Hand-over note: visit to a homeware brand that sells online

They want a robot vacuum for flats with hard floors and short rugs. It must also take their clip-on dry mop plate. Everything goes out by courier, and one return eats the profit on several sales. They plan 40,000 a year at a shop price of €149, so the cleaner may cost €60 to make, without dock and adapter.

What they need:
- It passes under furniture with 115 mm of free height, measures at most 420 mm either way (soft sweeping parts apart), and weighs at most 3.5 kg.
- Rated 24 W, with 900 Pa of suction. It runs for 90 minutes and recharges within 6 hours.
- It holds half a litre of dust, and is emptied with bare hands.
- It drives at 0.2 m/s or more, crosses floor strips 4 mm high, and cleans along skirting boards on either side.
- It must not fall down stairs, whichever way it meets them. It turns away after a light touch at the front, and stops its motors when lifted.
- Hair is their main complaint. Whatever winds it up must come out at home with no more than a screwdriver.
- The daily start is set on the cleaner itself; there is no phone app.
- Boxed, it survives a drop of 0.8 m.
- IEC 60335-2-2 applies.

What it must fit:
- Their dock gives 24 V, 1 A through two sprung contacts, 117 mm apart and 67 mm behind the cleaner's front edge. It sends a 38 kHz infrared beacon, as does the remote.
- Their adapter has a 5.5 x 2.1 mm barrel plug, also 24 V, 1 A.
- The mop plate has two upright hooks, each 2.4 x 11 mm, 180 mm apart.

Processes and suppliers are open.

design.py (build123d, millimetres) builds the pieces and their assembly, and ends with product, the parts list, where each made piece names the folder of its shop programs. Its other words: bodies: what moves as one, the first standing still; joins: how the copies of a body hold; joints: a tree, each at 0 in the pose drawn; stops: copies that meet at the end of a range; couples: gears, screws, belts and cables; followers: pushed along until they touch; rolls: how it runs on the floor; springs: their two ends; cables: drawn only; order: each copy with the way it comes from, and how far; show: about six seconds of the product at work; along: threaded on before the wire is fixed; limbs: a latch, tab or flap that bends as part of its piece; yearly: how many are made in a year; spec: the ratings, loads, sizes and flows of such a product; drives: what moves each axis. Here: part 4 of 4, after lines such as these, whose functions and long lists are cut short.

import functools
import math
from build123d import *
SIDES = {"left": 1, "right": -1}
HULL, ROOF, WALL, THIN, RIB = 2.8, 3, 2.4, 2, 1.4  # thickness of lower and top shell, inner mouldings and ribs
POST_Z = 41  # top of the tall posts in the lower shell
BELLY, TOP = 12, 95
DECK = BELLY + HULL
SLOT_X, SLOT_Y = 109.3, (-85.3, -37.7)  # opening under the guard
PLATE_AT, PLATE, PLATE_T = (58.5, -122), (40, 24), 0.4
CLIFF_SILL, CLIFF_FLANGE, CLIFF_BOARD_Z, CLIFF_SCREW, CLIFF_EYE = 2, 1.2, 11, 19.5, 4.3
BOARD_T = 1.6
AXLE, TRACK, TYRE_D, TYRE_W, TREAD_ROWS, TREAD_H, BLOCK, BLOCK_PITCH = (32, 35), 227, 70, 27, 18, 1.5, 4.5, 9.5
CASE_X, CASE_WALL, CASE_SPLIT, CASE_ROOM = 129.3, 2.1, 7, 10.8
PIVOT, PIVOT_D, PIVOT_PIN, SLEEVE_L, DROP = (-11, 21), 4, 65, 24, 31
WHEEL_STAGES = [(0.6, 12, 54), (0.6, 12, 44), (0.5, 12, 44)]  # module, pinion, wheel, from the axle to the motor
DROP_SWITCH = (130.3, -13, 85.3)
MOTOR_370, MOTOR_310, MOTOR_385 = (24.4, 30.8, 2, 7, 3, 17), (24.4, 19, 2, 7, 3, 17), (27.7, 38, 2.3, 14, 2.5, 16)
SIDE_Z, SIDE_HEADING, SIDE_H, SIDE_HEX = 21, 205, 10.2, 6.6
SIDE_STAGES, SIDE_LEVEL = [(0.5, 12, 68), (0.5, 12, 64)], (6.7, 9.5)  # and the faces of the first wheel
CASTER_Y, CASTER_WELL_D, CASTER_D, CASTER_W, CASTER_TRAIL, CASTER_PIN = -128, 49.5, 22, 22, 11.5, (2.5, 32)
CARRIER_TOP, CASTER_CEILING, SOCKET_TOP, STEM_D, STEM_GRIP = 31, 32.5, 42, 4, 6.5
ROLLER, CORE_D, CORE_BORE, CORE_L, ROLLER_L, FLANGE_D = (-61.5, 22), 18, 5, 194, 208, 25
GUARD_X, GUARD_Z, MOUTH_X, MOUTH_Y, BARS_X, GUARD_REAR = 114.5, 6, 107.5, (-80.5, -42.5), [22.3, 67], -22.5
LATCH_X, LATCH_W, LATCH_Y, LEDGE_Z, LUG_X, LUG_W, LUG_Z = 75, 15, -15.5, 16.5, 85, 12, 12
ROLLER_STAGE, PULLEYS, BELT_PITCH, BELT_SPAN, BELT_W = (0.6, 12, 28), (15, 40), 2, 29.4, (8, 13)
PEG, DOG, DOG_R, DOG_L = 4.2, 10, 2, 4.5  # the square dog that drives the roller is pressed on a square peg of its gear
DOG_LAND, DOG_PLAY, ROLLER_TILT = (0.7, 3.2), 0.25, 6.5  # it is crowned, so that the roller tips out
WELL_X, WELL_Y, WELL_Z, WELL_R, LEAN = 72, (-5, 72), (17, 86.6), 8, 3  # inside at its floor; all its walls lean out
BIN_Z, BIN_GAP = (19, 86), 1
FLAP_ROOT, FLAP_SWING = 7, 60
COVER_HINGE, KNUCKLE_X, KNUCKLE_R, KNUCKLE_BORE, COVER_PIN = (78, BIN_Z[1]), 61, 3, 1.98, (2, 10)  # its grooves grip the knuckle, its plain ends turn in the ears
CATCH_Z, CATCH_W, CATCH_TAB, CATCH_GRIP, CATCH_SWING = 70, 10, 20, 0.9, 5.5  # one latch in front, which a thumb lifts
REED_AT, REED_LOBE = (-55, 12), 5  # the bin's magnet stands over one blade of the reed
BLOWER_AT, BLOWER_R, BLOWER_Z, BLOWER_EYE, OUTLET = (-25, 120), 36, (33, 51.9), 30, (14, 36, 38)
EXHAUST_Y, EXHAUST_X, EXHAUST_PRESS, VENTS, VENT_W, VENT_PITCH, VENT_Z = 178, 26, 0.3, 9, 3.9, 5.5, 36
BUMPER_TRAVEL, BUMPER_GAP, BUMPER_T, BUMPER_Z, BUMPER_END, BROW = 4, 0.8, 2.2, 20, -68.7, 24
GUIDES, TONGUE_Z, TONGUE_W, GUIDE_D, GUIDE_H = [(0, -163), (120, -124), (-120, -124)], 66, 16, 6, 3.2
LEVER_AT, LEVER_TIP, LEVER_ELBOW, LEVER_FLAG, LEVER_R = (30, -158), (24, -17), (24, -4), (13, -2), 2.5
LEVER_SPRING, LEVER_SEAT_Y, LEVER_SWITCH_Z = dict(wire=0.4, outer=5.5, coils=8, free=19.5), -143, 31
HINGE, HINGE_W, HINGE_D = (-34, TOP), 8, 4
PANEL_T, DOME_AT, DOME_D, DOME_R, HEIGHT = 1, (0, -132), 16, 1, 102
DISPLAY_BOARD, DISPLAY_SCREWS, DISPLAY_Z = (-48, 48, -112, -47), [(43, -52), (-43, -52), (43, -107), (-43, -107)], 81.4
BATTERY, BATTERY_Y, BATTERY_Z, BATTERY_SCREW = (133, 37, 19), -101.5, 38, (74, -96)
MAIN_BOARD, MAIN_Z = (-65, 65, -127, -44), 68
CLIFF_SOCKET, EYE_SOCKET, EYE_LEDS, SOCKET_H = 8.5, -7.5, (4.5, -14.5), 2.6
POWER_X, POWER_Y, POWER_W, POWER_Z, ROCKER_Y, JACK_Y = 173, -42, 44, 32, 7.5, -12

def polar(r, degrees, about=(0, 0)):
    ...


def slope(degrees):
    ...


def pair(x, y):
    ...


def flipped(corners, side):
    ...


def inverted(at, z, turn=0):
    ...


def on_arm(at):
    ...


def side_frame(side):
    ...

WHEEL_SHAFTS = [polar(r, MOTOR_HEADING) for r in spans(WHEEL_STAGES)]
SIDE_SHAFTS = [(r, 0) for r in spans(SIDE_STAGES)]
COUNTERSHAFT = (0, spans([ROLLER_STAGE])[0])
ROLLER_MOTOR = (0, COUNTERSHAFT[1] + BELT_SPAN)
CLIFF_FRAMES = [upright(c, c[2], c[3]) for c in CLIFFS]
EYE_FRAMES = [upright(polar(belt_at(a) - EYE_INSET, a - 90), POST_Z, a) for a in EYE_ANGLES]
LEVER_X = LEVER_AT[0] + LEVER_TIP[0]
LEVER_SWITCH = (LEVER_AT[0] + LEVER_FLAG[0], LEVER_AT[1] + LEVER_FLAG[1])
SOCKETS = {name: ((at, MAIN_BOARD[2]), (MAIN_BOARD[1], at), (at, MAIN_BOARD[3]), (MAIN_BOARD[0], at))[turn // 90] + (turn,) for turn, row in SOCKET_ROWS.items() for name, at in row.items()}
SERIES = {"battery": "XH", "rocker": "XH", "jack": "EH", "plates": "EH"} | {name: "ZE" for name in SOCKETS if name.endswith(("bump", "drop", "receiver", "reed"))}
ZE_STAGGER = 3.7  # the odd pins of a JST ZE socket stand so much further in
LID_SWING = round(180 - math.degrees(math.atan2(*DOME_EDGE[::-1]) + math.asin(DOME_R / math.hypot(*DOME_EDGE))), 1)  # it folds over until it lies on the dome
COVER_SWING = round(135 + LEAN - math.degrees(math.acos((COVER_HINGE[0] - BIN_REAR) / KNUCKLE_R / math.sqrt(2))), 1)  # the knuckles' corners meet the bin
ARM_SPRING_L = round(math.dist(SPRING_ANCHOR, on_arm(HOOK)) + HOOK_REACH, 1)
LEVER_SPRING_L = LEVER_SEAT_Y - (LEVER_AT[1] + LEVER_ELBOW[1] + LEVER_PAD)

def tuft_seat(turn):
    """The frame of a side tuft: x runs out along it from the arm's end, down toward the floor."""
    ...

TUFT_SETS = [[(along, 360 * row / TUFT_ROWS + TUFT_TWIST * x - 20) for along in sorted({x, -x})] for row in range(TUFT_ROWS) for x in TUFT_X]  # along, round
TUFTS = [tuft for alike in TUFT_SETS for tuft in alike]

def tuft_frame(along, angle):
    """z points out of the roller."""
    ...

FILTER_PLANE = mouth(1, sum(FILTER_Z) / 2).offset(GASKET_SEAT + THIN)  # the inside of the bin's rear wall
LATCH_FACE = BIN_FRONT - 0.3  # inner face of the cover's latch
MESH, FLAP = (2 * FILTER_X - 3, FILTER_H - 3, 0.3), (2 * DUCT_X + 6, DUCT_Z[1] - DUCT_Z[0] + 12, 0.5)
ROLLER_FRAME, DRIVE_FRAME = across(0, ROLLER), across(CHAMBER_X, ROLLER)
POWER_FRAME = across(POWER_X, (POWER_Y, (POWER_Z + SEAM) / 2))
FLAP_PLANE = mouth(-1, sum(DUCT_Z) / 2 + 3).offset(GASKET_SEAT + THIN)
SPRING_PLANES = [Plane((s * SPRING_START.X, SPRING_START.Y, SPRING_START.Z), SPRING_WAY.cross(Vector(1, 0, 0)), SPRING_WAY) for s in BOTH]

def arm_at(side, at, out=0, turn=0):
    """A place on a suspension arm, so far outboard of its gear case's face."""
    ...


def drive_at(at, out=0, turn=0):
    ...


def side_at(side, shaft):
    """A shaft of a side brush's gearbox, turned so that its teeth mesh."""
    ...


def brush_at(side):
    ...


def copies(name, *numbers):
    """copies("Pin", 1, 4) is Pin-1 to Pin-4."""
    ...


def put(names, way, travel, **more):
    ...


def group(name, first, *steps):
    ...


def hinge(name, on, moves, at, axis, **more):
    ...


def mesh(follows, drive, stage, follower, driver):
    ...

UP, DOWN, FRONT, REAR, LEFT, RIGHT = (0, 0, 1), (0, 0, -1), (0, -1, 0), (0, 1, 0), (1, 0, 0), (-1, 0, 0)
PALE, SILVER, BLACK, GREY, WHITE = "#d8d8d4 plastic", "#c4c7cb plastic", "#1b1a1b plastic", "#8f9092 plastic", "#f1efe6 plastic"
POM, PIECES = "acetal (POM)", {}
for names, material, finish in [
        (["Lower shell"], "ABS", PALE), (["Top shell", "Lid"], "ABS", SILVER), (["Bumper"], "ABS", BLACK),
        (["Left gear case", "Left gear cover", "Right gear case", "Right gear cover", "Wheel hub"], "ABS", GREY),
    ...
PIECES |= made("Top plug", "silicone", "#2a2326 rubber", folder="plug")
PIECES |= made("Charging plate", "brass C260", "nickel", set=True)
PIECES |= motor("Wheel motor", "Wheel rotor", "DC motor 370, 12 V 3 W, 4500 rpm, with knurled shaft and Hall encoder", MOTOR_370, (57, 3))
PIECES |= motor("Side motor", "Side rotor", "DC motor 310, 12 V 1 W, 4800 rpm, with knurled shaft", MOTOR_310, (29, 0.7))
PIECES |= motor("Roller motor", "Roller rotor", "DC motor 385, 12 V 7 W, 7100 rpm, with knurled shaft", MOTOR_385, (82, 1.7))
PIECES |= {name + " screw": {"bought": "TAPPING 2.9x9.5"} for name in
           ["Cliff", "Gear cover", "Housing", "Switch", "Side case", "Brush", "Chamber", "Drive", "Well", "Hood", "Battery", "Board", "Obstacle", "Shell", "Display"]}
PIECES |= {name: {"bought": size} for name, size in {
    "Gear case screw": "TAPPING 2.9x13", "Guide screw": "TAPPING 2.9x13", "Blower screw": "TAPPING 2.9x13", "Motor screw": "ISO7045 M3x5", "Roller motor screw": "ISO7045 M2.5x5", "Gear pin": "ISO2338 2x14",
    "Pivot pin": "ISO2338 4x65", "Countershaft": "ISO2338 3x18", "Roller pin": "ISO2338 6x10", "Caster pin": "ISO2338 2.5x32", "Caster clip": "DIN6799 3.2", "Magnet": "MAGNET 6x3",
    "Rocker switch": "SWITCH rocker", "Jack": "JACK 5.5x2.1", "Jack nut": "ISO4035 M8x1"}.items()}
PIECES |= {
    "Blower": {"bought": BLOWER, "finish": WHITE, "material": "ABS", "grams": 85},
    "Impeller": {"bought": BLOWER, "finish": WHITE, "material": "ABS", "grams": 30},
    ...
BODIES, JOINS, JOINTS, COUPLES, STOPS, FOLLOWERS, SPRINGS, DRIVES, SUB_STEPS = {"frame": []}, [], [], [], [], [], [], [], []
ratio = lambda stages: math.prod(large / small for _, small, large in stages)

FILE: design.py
for n, (side, s) in enumerate(SIDES.items(), 1):
    one = lambda name, more=0: f"{name}-{n + more}"
    some = lambda name, count, more=0: copies(name, more + count * (n - 1) + 1, more + count * n)
    case, cover, housing, lever = (f"{side.title()} {name}-1" for name in ("gear case", "gear cover", "wheel housing", "lever"))
    arm, wheel, brush, out, inward = f"{side} arm", f"{side} wheel", f"{side} brush", (s, 0, 0), (-s, 0, 0)
    bushes, pins = some("Bush", 2), some("Gear pin", 2)

    # the wheel's arm and gear train
    BODIES |= {arm: [case, cover, one("Wheel motor"), *some("Gear case screw", 2), one("Gear cover screw"), *bushes, *pins, *some("Motor screw", 2)],
               wheel: [one("Tyre"), one("Wheel hub"), one("Axle"), one("Axle gear")],
               f"{side} second gear": [one("Second gear")], f"{side} first gear": [one("First gear")], f"{side} wheel rotor": [one("Wheel rotor"), one("Pinion")]}
    JOINS += [[bushes[0], case, "press"], [bushes[1], cover, "press"], *([pin, case, "press"] for pin in pins), [one("Pinion"), one("Wheel rotor"), "press"],
              [one("Axle"), one("Wheel hub"), "press"], [one("Tyre"), one("Wheel hub"), "press"]]
    JOINTS += [hinge(f"{side} suspension", "frame", arm, (s * CASE_X, *PIVOT), LEFT, range=[-DROP, 0], lifted=True), hinge(wheel, arm, wheel, (s * CASE_X, *AXLE), LEFT)]
    train = [(wheel, one("Axle gear")), (f"{side} second gear", one("Second gear")), (f"{side} first gear", one("First gear")), (f"{side} wheel rotor", one("Pinion"))]
    for (slow, large), (fast, small), stage, at in zip(train, train[1:], WHEEL_STAGES, WHEEL_SHAFTS):
        JOINTS.append(hinge(fast, arm, fast, (s * (CASE_X + 5), *on_arm(at)), LEFT))
        COUPLES.append(mesh(fast, slow, stage, small, large))
    STOPS += [{"joint": f"{side} suspension", "at": 0, "between": [cover, housing]}, {"joint": f"{side} suspension", "at": -DROP, "between": [case, housing]}]
    ends = [SPRING_PLANES[n - 1].offset(d).origin for d in (ARM_SPRING_L, 0)]
    SPRINGS.append({"copy": one("Arm spring"), "from": ["frame", list(ends[0])], "to": [arm, list(ends[1])]})
    DRIVES.append({"joint": wheel, "by": [one("Wheel motor"), one("Wheel rotor")], "rated": 0.2, "peak": 0.5, "speed": round(4500 * 6 / ratio(WHEEL_STAGES))})
    SUB_STEPS += [group(f"{side} cover", cover, put(bushes[1], inward, 10)), group(f"{side} tyre", one("Wheel hub"), put(one("Tyre"), inward, 35)),
                  group(f"{side} wheel module", case, put([bushes[0], *pins], out, 20), put([one("Wheel motor"), one("Wheel rotor")], inward, 30), put(some("Motor screw", 2), out, 15),
                        put(one("Pinion"), out, 15), put(one("First gear"), out, 15), put(one("Axle"), out, 45), put(one("Axle gear"), out, 20), put(one("Second gear"), out, 15),
                        put(one("Arm spring"), out, 15), put(f"@{side} cover", out, 15), put([*some("Gear case screw", 2), one("Gear cover screw")], out, 20),
                        put(f"@{side} tyre", inward, 45), put(one("Pivot pin"), out, 70))]

    # the side brush and its gear train; a hexagon drives the hub, so its screw carries no torque
    down_or_up, tufts = (0, 0, -s), some("Side tuft", 3)
    BODIES |= {brush: [one("Brush gear"), one("Brush hub"), one("Brush arms"), one("Brush screw"), one("Felt washer"), *tufts], f"{side} side gear": [one("Side gear")], f"{side} side rotor": [one("Side rotor"), one("Pinion", 2)]}
    JOINS += [[one("Gear pin", 4), one("Side case"), "press"], [one("Pinion", 2), one("Side rotor"), "press"], [one("Felt washer"), one("Brush gear"), "press"],
              *([one("Brush arms"), insert, "overmould"] for insert in (one("Brush hub"), *tufts))]
    train = [(brush, one("Brush gear")), (f"{side} side gear", one("Side gear")), (f"{side} side rotor", one("Pinion", 2))]
    JOINTS += [hinge(name, "frame", name, side_at(s, k).position + Vector(0, 0, 5), down_or_up) for k, (name, _) in enumerate(train)]
    COUPLES += [mesh(fast, slow, stage, small, large) for (slow, large), (fast, small), stage in zip(train, train[1:], SIDE_STAGES)]
    DRIVES.append({"joint": brush, "by": [one("Side motor"), one("Side rotor")], "rated": 0.03, "peak": 0.12, "speed": round(4800 * 6 / ratio(SIDE_STAGES))})
    SUB_STEPS += [group(f"{side} side lid", one("Side lid"), put([one("Side motor"), one("Side rotor")], UP, 15), put(some("Motor screw", 2, 4), DOWN, 10), put(one("Pinion", 2), DOWN, 10)),
                  group(f"{side} side drive", one("Side case"), put(one("Gear pin", 4), UP, 15), put(one("Brush gear"), UP, 30), put(one("Side gear"), UP, 15), put(f"@{side} side lid", UP, 15),
                        put(one("Felt washer"), DOWN, 15)),
                  group(brush, one("Brush hub"), put(one("Brush arms"), DOWN, 10), *(put(t, Plane(brush_at(s) * tuft_seat(120 * k)).x_dir, 10) for k, t in enumerate(tufts)))]

    # the bumper's lever
    BODIES[f"{side} lever"] = [lever]
    JOINTS.append(hinge(f"{side} lever", "frame", f"{side} lever", (s * LEVER_AT[0], LEVER_AT[1], POST_Z + 1.5), (0, 0, s), range=[0, 10]))
    FOLLOWERS.append({"joint": f"{side} lever", "between": [lever, "Bumper-1"], "toward": -1})
    SPRINGS.append({"copy": one("Lever spring"), "from": ["frame", [s * LEVER_X, LEVER_SEAT_Y, POST_Z + 1.5]], "to": [f"{side} lever", [s * LEVER_X, LEVER_SEAT_Y - LEVER_SPRING_L, POST_Z + 1.5]]})

ROLLER_TUFTS = copies("Roller tuft", 1, len(TUFTS))
EYES = list(zip(copies("Eye holder", 1, 5), ["Nose board-1", *copies("Obstacle board", 1, 4)]))
ROLLER_RATIO = ratio([ROLLER_STAGE]) * PULLEYS[1] / PULLEYS[0]
BODIES |= {
    "roller": ["Roller tube-1", "Drive plug-1", "Idle plug-1", "Roller pin-1", "Roller gear-1", "Drive dog-1", *copies("Roller felt", 1, 2), *ROLLER_TUFTS],
    "countershaft": ["Counter pulley-1"], "roller rotor": ["Roller rotor-1", "Motor pulley-1"], "impeller": ["Impeller-1"],
    "caster": ["Caster carrier-1", "Caster stem-1", "Caster pin-1", "Caster clip-1"], "caster roller": ["Caster roller-1"],
    "bumper": ["Bumper-1", "Bumper strip-1", "Bumper band-1"], "lid": ["Lid-1", "Magnet-3"],
    "bin": ["Bin-1", "Inlet flap-1", "Filter frame-1", "Mesh-1", "Filter-1", "Magnet-1"], "bin cover": ["Bin cover-1", "Cover seal-1", *copies("Cover pin", 1, 2)]}
JOINTS += [
    hinge("roller", "frame", "roller", (0, *ROLLER), LEFT), hinge("countershaft", "frame", "countershaft", drive_at(COUNTERSHAFT, 8).position, LEFT),
    hinge("roller rotor", "frame", "roller rotor", drive_at(ROLLER_MOTOR).position, LEFT), hinge("impeller", "frame", "impeller", (*BLOWER_AT, BLOWER_Z[0]), UP),
    hinge("caster swivel", "frame", "caster", (0, CASTER_Y, CASTER_CEILING), UP), hinge("caster roller", "caster", "caster roller", (0, CASTER_Y - CASTER_TRAIL, CASTER_D / 2), LEFT),
    {"name": "bumper", "type": "slide", "on": "frame", "moves": "bumper", "at": [*GUIDES[0], TONGUE_Z], "axis": list(REAR), "range": [0, BUMPER_TRAVEL]},
    hinge("lid", "frame", "lid", (0, *HINGE), LEFT, range=[0, LID_SWING], holds_by="hand"),
    {"name": "bin", "type": "slide", "on": "frame", "moves": "bin", "at": [0, sum(WELL_Y) / 2, BIN_Z[0]], "axis": list(UP), "range": [0, 90], "comes_out": True, "holds_by": "hand", "after": {"lid": LID_SWING}},
    hinge("bin cover", "bin", "bin cover", (0, *COVER_HINGE), RIGHT, range=[0, COVER_SWING], holds_by=["Bin cover-1", "Bin-1"], after={"lid": LID_SWING, "bin": 70, "latch": CATCH_SWING})]
COUPLES += [mesh("countershaft", "roller", ROLLER_STAGE, "Counter pulley-1", "Roller gear-1"),
            {"follows": "roller rotor", "drive": "countershaft", "between": ["Motor pulley-1", "Counter pulley-1"], "belt": "Belt-1"}]
STOPS += [*({"joint": "bumper", "at": at, "between": ["Bumper-1", "Guide bush-3"]} for at in (0, BUMPER_TRAVEL)),
          {"joint": "lid", "at": 0, "between": ["Lid-1", "Top shell-1"]}, {"joint": "lid", "at": LID_SWING, "between": ["Lid-1", "Receiver dome-1"]},
          {"joint": "bin", "at": 0, "between": ["Bin-1", "Bin well-1"]},
          {"joint": "bin cover", "at": 0, "between": ["Cover seal-1", "Bin-1"]}, {"joint": "bin cover", "at": COVER_SWING, "between": ["Bin cover-1", "Bin-1"]}]
DRIVES += [{"joint": "roller", "by": ["Roller motor-1", "Roller rotor-1"], "rated": 0.04, "peak": 0.11, "speed": round(7100 * 6 / ROLLER_RATIO)},
           {"joint": "impeller", "by": ["Blower-1", "Impeller-1"], "rated": 0.005, "peak": 0.012, "speed": 13000 * 6}]
JOINS += [
    *([c, "Top shell-1", "press"] for c in copies("Top plug", 1, 2)),
    *([c, "Lower shell-1", "stake"] for c in copies("Charging plate", 1, 2)), *([c, "Lower shell-1", "press"] for c in copies("Plug", 1, 2)),
    *([c, "Lower shell-1", "glue"] for c in ("Label-1", "Sticker-1", "Reed switch-1")),
    ["Caster stem-1", "Caster carrier-1", "press"], ["Caster pin-1", "Caster carrier-1", "press"],
    *([c, "Drive case-1", "press"] for c in ("Bush-5", "Bush-6", "Countershaft-1")), ["Motor pulley-1", "Roller rotor-1", "press"], ["Bush-7", "End cap-1", "press"],
    *([c, "Roller tube-1", "glue"] for c in ("Drive plug-1", "Idle plug-1")), *([c, "Roller tube-1", "press"] for c in ROLLER_TUFTS), ["Roller pin-1", "Idle plug-1", "press"],
    ["Drive dog-1", "Roller gear-1", "press"], ["Roller felt-1", "Roller gear-1", "press"], ["Roller felt-2", "Roller pin-1", "press"], ["Guard-1", "Lower shell-1", "snap"], ["Blade-1", "Guard-1", "glue"],
    ["Inlet gasket-1", "Chamber-1", "glue"], ["Outlet gasket-1", "Hood-1", "glue"], ["Blower gasket-1", "Blower-1", "glue"], ["Exhaust duct-1", "Blower-1", "press"], ["Exhaust foam-1", "Exhaust duct-1", "press"],
    ["Cover seal-1", "Bin cover-1", "glue"], *([c, "Bin cover-1", "press"] for c in copies("Cover pin", 1, 2)), ["Inlet flap-1", "Bin-1", "glue"], ["Mesh-1", "Filter frame-1", "glue"], ["Filter-1", "Filter frame-1", "press"],
    ["Magnet-1", "Bin-1", "glue"], ["Magnet-2", "Top shell-1", "glue"], ["Magnet-3", "Lid-1", "glue"], ["Battery pad-1", "Battery-1", "glue"], ["Rocker switch-1", "Power panel-1", "snap"],
    ["Bumper strip-1", "Bumper-1", "glue"], ["Bumper band-1", "Bumper-1", "glue"], ["Face panel-1", "Top shell-1", "glue"], ["Receiver dome-1", "Top shell-1", "glue"], ["Receiver-1", "Receiver dome-1", "glue"],
    ["Dome cap-1", "Receiver dome-1", "glue"], *([holder, board, "glue"] for holder, board in EYES), *([c, "Top shell-1", "snap"] for c in copies("Hinge block", 1, 2))]

ORDER = [
    *SUB_STEPS,
    group("caster", "Caster carrier-1", put("Caster stem-1", UP, 10), put("Caster roller-1", DOWN, 25), put("Caster pin-1", LEFT, 40)),
    group("end cap", "End cap-1", put("Bush-7", LEFT, 8)),
    group("roller", "Roller tube-1", *(put([ROLLER_TUFTS[TUFTS.index(t)] for t in alike], Plane(ROLLER_FRAME * tuft_frame(*alike[0]).location).z_dir, 8) for alike in TUFT_SETS),
          put("Drive plug-1", LEFT, 10), put("Idle plug-1", RIGHT, 10), put("Roller pin-1", RIGHT, 10), put("Roller felt-2", RIGHT, 10), put("@end cap", RIGHT, 10)),
    group("roller drive", "Drive case-1", put("Bush-5", RIGHT, 8), put(["Bush-6", "Countershaft-1"], LEFT, 20), put(["Roller motor-1", "Roller rotor-1"], RIGHT, 20),
          put(copies("Roller motor screw", 1, 2), LEFT, 20), put("Roller gear-1", LEFT, 30), put("Roller felt-1", RIGHT, 10), put("Drive dog-1", RIGHT, 10), put("Counter pulley-1", LEFT, 20), put("Motor pulley-1", LEFT, 15),
          {"put": ["Belt-1"], "in_place": "wound"},  # an endless belt, laid on slack and tensioned by sliding the motor
          put("Drive cover-1", LEFT, 10), put("Drive screw-1", LEFT, 12)),
    group("cleaning head", "Chamber-1", put("@roller drive", LEFT, 60), put(copies("Drive screw", 2, 3), LEFT, 12), put("Inlet gasket-1", REAR, 10)),
    group("power panel", "Power panel-1", put(["Rocker switch-1", "Jack-1"], LEFT, 25), put("Jack nut-1", RIGHT, 12)),
    group("blower", ["Blower-1", "Impeller-1"], put("Exhaust duct-1", REAR, 10), put("Exhaust foam-1", REAR, 10), put("Blower gasket-1", UP, 5)),
    group("hood", "Hood-1", put("Outlet gasket-1", FRONT, 10)),
    group("bumper", "Bumper-1", put(["Bumper strip-1", "Bumper band-1"], FRONT, 120)),
    group("top", "Top shell-1", put(["Receiver dome-1", "Keypad-1"], DOWN, 60), put("Receiver-1", DOWN, 60), put("Display board-1", DOWN, 50), put(copies("Display screw", 1, 4), DOWN, 50),
          put(["Magnet-2", "Dome cap-1"], UP, 12), put("Face panel-1", UP, 15), put("@bumper", FRONT, 130), put(copies("Guide bush", 3, 5), DOWN, 55), put(copies("Guide screw", 3, 5), DOWN, 60)),
    group("filter", "Filter frame-1", put("Mesh-1", -FILTER_PLANE.z_dir, 15), put("Filter-1", -FILTER_PLANE.z_dir, 15)),
    group("bin cover", "Bin cover-1", put("Cover seal-1", DOWN, 30)),
    group("bin", "Bin-1", put("Magnet-1", UP, 70), {"put": ["Inlet flap-1"], "path": [[0, 5, 0], [0, 0, 65]]}, put("@filter", UP, 35), put("@bin cover", UP, 30),
          put("Cover pin-1", LEFT, 20), put("Cover pin-2", RIGHT, 20)),
    group("lid", "Lid-1", put("Magnet-3", DOWN, 6), put("Hinge block-1", LEFT, 10), put("Hinge block-2", RIGHT, 10)),
    group("guard", "Guard-1", put("Blade-1", DOWN, 5)),
    {"put": ["Lower shell-1"]},
    put([*copies("Charging plate", 1, 2), "Label-1", "Sticker-1"], DOWN, 15),
    *(put(copies(name, 1, 5), UP, 60) for name in ("Cliff window", "Cliff holder", "Cliff board", "Cliff screw")),
    put("@caster", DOWN, 40), put("Caster clip-1", RIGHT, 10), put("Reed switch-1", UP, 70),
    put("@cleaning head", UP, 80), put(copies("Chamber screw", 1, 4), UP, 70),
    *(put(f"@{side} {name}", UP, 90) for name in ("side drive", "wheel module") for side in SIDES), put(copies("Side case screw", 1, 6), UP, 70),
    put(["Left wheel housing-1", "Right wheel housing-1"], UP, 70), put(copies("Housing screw", 1, 6), UP, 80),
    put(copies("Optical switch", 1, 4), UP, 60), put(copies("Switch screw", 1, 4), UP, 60),
    put(["Left lever-1", "Right lever-1"], UP, 40), put(copies("Guide bush", 1, 2), UP, 40), put(copies("Guide screw", 1, 2), UP, 40), put(copies("Lever spring", 1, 2), UP, 30),
    put([board for _, board in EYES], UP, 50), put([holder for holder, _ in EYES], UP, 50), put(copies("Obstacle screw", 1, 5), UP, 50), put("@power panel", UP, 60),
    put("Bin well-1", UP, 80), put(copies("Blower mount", 1, 3), UP, 60), put("@blower", UP, 70), put(copies("Blower mount", 4, 6), UP, 60), put(copies("Blower screw", 1, 3), UP, 60),
    put("@hood", UP, 50), put(copies("Hood screw", 1, 2), UP, 60),
    put("Battery-1", UP, 50), put("Battery pad-1", UP, 40), put("Battery cover-1", UP, 50), put(copies("Battery screw", 1, 2), UP, 50), put("Main board-1", UP, 30), put(copies("Board screw", 1, 4), UP, 30),
    put("@top", UP, 80), put([*copies("Shell screw", 1, 6), *copies("Well screw", 1, 4)], UP, 70), put(copies("Shell screw", 7, 8), DOWN, 80), put(copies("Plug", 1, 2), DOWN, 15),
    put(copies("Top plug", 1, 2), UP, 15), put("@bin", UP, 90), put("@lid", UP, 25),
    {"put": ["@roller"], "turn": {"at": [ROLLER_L / 2 - sum(DOG_LAND) / 2, ROLLER[0], ROLLER[1] - 2], "axis": list(FRONT), "angle": ROLLER_TILT},
     "path": [[-DOG_L - 0.5, 0, -(DOG_L + 0.5) * slope(ROLLER_TILT)], [0, 0, -45]]},
    put("@guard", (0, 0.5, -0.87), 30, turn={"at": [0, SLOT_Y[0], LUG_Z], "axis": list(LEFT), "angle": -16}),
    *(put(f"@{side} brush", DOWN, 20) for side in SIDES), put(copies("Brush screw", 1, 2), DOWN, 20)]


def lead(socket, wires, out, via, end, way, back, pin=0, d=1, body="frame"):
    """Wires side by side, straight out of a socket of the main board, round the corners via, and to an end that they leave along way."""
    x, y, turn = SOCKETS[socket]
    start, end, ahead = Vector(*polar(pin, turn, (x, y)), MAIN_Z + BOARD_T + SOCKET_H), Vector(end), Vector(*polar(1, turn - 90))
    corners = [start - ahead * PLUG_IN, start + ahead * out, *map(Vector, via), *[end + Vector(way) * back] * (back > 0), end]
    beside, middle = Vector(*polar(d, turn)), (len(wires) - 1) / 2
    stations = [(corners[0], ahead, beside)]
    for before, corner, after in zip(corners, corners[1:], corners[2:]):
        come, go = (corner - before).normalized(), (after - corner).normalized()
        edge = middle * abs(beside.dot((go - come).normalized()) / math.cos(math.radians(come.get_angle(go) / 2)))
        tangent = (3.3 * d + edge) * slope(come.get_angle(go) / 2)
        turned_aside = beside.rotate(Axis((0, 0, 0), come.cross(go)), come.get_angle(go))
        bend = [(corner - come * tangent, come, beside), (corner + go * tangent, go, turned_aside)]
        stations += [s for s in bend if min((s[0] - stations[-1][0]).length, (s[0] - end).length) > 0.8]
        beside = turned_aside
    stations.append((end, -Vector(way), beside))
    at_pin = lambda k: (corners[0] - ahead * (ZE_STAGGER if SERIES.get(socket) == "ZE" and k % 2 == 0 else 0), *stations[0][1:])
    return [{"d": d, "finish": finish, "through": [[body if at is end else "frame", list(at + aside * (k - middle)), list(heading)] for at, heading, aside in [at_pin(k), *stations[1:]]]}
            for k, finish in enumerate(wires)]


def plug_on(frame, x, y, z=0):
    """The top of the upright socket on a sensor board."""
    return (frame * Pos(x, y, z + BOARD_T + 4.6)).position


def terminals(frame, motor_size):
    return [(frame * Pos(x, y, -motor_size[1] - 2.5)).position for x, y in pair(motor_size[0] / 2 - 3, 0)]


# Rails
#   +24V  dock plates or jack, through a silicon diode each and a 1.5 A fuse, 24 V 1 A; feeds only the CN3704 charger, which by itself holds 0.55 A and 16.8 V,
#         trickles a flat pack and obeys the pack's thermistor; it charges on the battery's side of the rocker
#   +VM   battery, 14.8 V, through a 4 A fuse and the rocker, which cuts every drive, on the charger too; 1.4 A in the mean, 1.6 A at rated load, 4.3 A with all motors stalled
#   +5V   step-down converter on +VM, 0.5 A; +3V3 regulator on +5V, 0.35 A; +IR is +3V3 pulsed by a P-channel switch, for the infrared diodes alone, 0.15 A
# Loads and inputs, each on the lead and socket of its name; the motors are pulsed down to 12 V
#   left and right wheel   DRV8870 bridge limited to 0.6 A; the Hall encoder goes to a timer input, in the same five-core lead
#   left and right brush   AO3400 low-side switch over a shunt, 0.4 A stalled
#   roller                 AO3400 low-side switch over a shunt, cut off at 1.5 A
#   blower                 its own driver on +VM, 0.7 A, with a tacho output and a speed input, which a pull-down holds off during a reset
#   five cliffs, five eyes analogue inputs, pulled up to the steady +3V3, and read with the diodes on and off
#   two bumps, two drops, reed, top receiver and the two dock receivers on the nose board: digital inputs; a dropped wheel stops all motors
#   display                +3V3, a serial line and three keys, in an eight-core ribbon that lies flat, from pin 1 to pin 8
PLUS, MINUS, SIGNAL, BLUE = "#c0281e plastic", "#161616 plastic", "#e0c030 plastic", "#2a4fa0 plastic"
PAIR, TRIO = [PLUS, MINUS], [PLUS, SIGNAL, MINUS]
PLUG_IN, GAP_X, PLATE_TAB = 3, 82, (PLATE_AT[1] - PLATE[1] / 2 + 1, DECK + PLATE_T)
ROLLER_TERMINALS = [at - Vector(0, 1) for at in terminals(drive_at(ROLLER_MOTOR, 0, 90), MOTOR_385)]
CABLES = [
    *lead("battery", TRIO, 13, [], (BATTERY[0] / 2, BATTERY_Y - 8, BATTERY_Z + BATTERY[2] / 2), LEFT, 10, d=1.8),
    *(wire for pin in (1, -1) for wire in lead("rocker", [PLUS], 70 + 2 * pin, [], (POWER_FRAME * Pos(ROCKER_Y - 3.5 * pin, 2.4, -15)).position, UP, 18, -1.25 * pin, 1.8)),
    *lead("jack", PAIR[::-1], 72, [], (POWER_FRAME * Pos(JACK_Y, 0, -13)).position, RIGHT, 12, d=1.3),
    *lead("plates", [PLUS], 9, [(-28, -136, 52), (-10, -126.5, 50), (45, -126.5, 50)], (PLATE_AT[0], *PLATE_TAB), UP, 20, 1, 1.3),
    *lead("plates", [MINUS], 9, [(-30, -136, 56), (-30, -126.5, 50), (-45, -126.5, 50)], (-PLATE_AT[0], *PLATE_TAB), UP, 20, -1, 1.3),
    *lead("roller", [MINUS], 6, [], ROLLER_TERMINALS[0], (0, -0.89, -0.46), 0, 1, 1.3),
    *lead("roller", [PLUS], 6, [], ROLLER_TERMINALS[1], FRONT, 6.5, -1, 1.3),
    *lead("blower", [PLUS, SIGNAL, BLUE, MINUS], 14, [(-GAP_X, -30, 50), (-GAP_X, 68, 40), (-58, 84, 26)], (BLOWER_AT[0] - 20, BLOWER_AT[1] - 9, BLOWER_Z[0] - 12.8), RIGHT, 11, d=1.1),
    *lead("reed", [SIGNAL, MINUS], 9, [(-72, -45, 62), (-61, -26, 52), (-61, -16, DECK + 1.1)], (REED_AT[0], REED_AT[1] - 8, DECK + 1.1), FRONT, 14, d=0.8),
    # the two leads to the top shell have loops, so that they can be unplugged while it is lifted
    *lead("display", [PLUS, *[WHITE] * 6, MINUS], 12, [(0, -32, 54), (0, -20, 54)], (SOCKETS["display"][0], DISPLAY_BOARD[3] - PLUG_IN, DISPLAY_Z - SOCKET_H), REAR, 27 + PLUG_IN, d=0.9),
    *lead("receiver", TRIO, 9, [(-11, -136, 56), (-11, -152, 56), (-11, -152, TOP - PANEL_T - WALL - 12.2)], (*DOME_AT, TOP - PANEL_T - WALL - 2.2), DOWN, 10),
    *lead("nose eye", [*TRIO, PLUS, BLUE, WHITE], 13, [(0, -140, 57)], plug_on(EYE_FRAMES[0], 0, EYE_SOCKET), UP, 10),
    *lead("nose cliff", TRIO, 11, [(CLIFF_SOCKET, -141, 37.5)], plug_on(CLIFF_FRAMES[0], CLIFF_SOCKET, 0, CLIFF_BOARD_Z), UP, 8)]
for n, (side, s) in enumerate(SIDES.items(), 1):
    encoder = arm_at(s, WHEEL_SHAFTS[2], -MOTOR_370[1] - 2.1).position + Vector(0, 11.5, -2)
    brush_terminals = terminals(side_frame(s) * inverted(SIDE_SHAFTS[1], SIDE_H + THIN), MOTOR_310)[::s]  # the two like motors are wired opposite ways, so that both brushes sweep inward
    CABLES += [
        *lead(f"{side} wheel", [PLUS, MINUS, BLUE, SIGNAL, WHITE], 11, flipped([(GAP_X, -30, 76), (GAP_X, 2, 77), (93, 14, 77), (94, 31, 77)], s), encoder, REAR, 29, body=f"{side} arm"),
        *(wire for finish, pin, at in zip(PAIR, (-1, 1), brush_terminals) for wire in lead(f"{side} brush", [finish], 9, [], at, UP, 11, pin)),
        *lead(f"{side} drop", TRIO, 9, flipped([(106, -35, 77)], s), (s * (DROP_SWITCH[0] - 4), DROP_SWITCH[1] - 3, DROP_SWITCH[2] + 1.4), FRONT, 12),
        *lead(f"{side} bump", TRIO, 11, flipped([(38.5, -147, 54)], s), (s * (LEVER_SWITCH[0] - 4.5), LEVER_SWITCH[1] + 3, LEVER_SWITCH_Z + 4), REAR, 10),
        *lead(f"{side} eye", TRIO, 11, [], plug_on(EYE_FRAMES[n], 0, EYE_SOCKET), UP, 16),
        *lead(f"{side} outer eye", TRIO, 8, flipped([(76, -135, 72)], s), plug_on(EYE_FRAMES[n + 2], 0, EYE_SOCKET), UP, 16),
        *lead(f"{side} cliff", TRIO, 10, flipped([(80, -40, 62), (128, -42.5, 55), (143, -44, 36)], s), plug_on(CLIFF_FRAMES[n], CLIFF_SOCKET, 0, CLIFF_BOARD_Z), UP, 6),
        *lead(f"{side} rear cliff", TRIO, 12, flipped([(70, -30, 58), (GAP_X, -18, 56), (GAP_X, 68, 56), (94, 84, 54)], s), plug_on(CLIFF_FRAMES[n + 2], CLIFF_SOCKET, 0, CLIFF_BOARD_Z), UP, 16)]


def sweep(travel, turns):
    return {"roll": travel, "roller": 1080 * turns, "left brush": 360 * turns, "right brush": 360 * turns, "impeller": 3600 * turns, "flap": FLAP_SWING}


product = {
    "name": "Smarttek robot vacuum",
    "yearly": 40000,
    "pieces": PIECES, "bodies": BODIES, "joins": JOINS, "joints": JOINTS, "couples": COUPLES, "stops": STOPS, "followers": FOLLOWERS, "springs": SPRINGS,
    "limbs": [{"name": "flap", "of": "Inlet flap-1", "box": [[-FLAP[0], -FLAP[1], -1], [FLAP[0], FLAP_ROOT, 2]], "at": list(FLAP_PLANE.from_local_coords((0, FLAP_ROOT, FLAP[2] / 2))),
               "axis": list(LEFT), "range": [0, FLAP_SWING]},
              {"name": "latch", "of": "Bin cover-1", "box": [[-CATCH_TAB, LATCH_FACE - 6, CATCH_Z - 8], [CATCH_TAB, LATCH_FACE + 0.5, BIN_Z[1]]], "at": [0, LATCH_FACE - 0.8, BIN_Z[1]],
               "axis": list(RIGHT), "range": [0, CATCH_SWING]}],
    "drives": DRIVES, "cables": CABLES, "order": ORDER,
    "rolls": {"along": list(FRONT), "wheels": [["left wheel", "Tyre-1"], ["right wheel", "Tyre-2"], ["caster roller", "Caster roller-1"]]},
    "show": [{"move": {**sweep(130, 1), "caster swivel": 180}, "seconds": 0.8, "steady": True},
             {"move": sweep(420, 2), "seconds": 1.2, "steady": True},
             {"move": {"bumper": BUMPER_TRAVEL}, "seconds": 0.3},
             {"move": {**sweep(240, 3), "bumper": 0, "caster swivel": 0}, "seconds": 1.1, "steady": True},
             {"move": {**sweep(400, 4), "caster swivel": 180}, "seconds": 1.1, "steady": True},
             {"move": {"lid": LID_SWING, "flap": 0}, "seconds": 0.9},
             {"move": {"bin": 70}, "seconds": 0.6},
             {"move": {"latch": CATCH_SWING}, "seconds": 0.2},
             {"move": {"bin cover": COVER_SWING}, "seconds": 0.6}],
    "spec": {"size": [368, 378, 102], "grams": 3100,
             "volts": 14.8, "watts": 24, "run_hours": 1.5,
             "flows": [{"of": "air", "bar": 0.009, "in": [0, ROLLER[0] + 14, GUARD_Z + 4], "out": [0, EXHAUST_Y + 5, sum(BLOWER_Z) / 2], "open": {"flap": FLAP_SWING}, "bore": 10}]}}
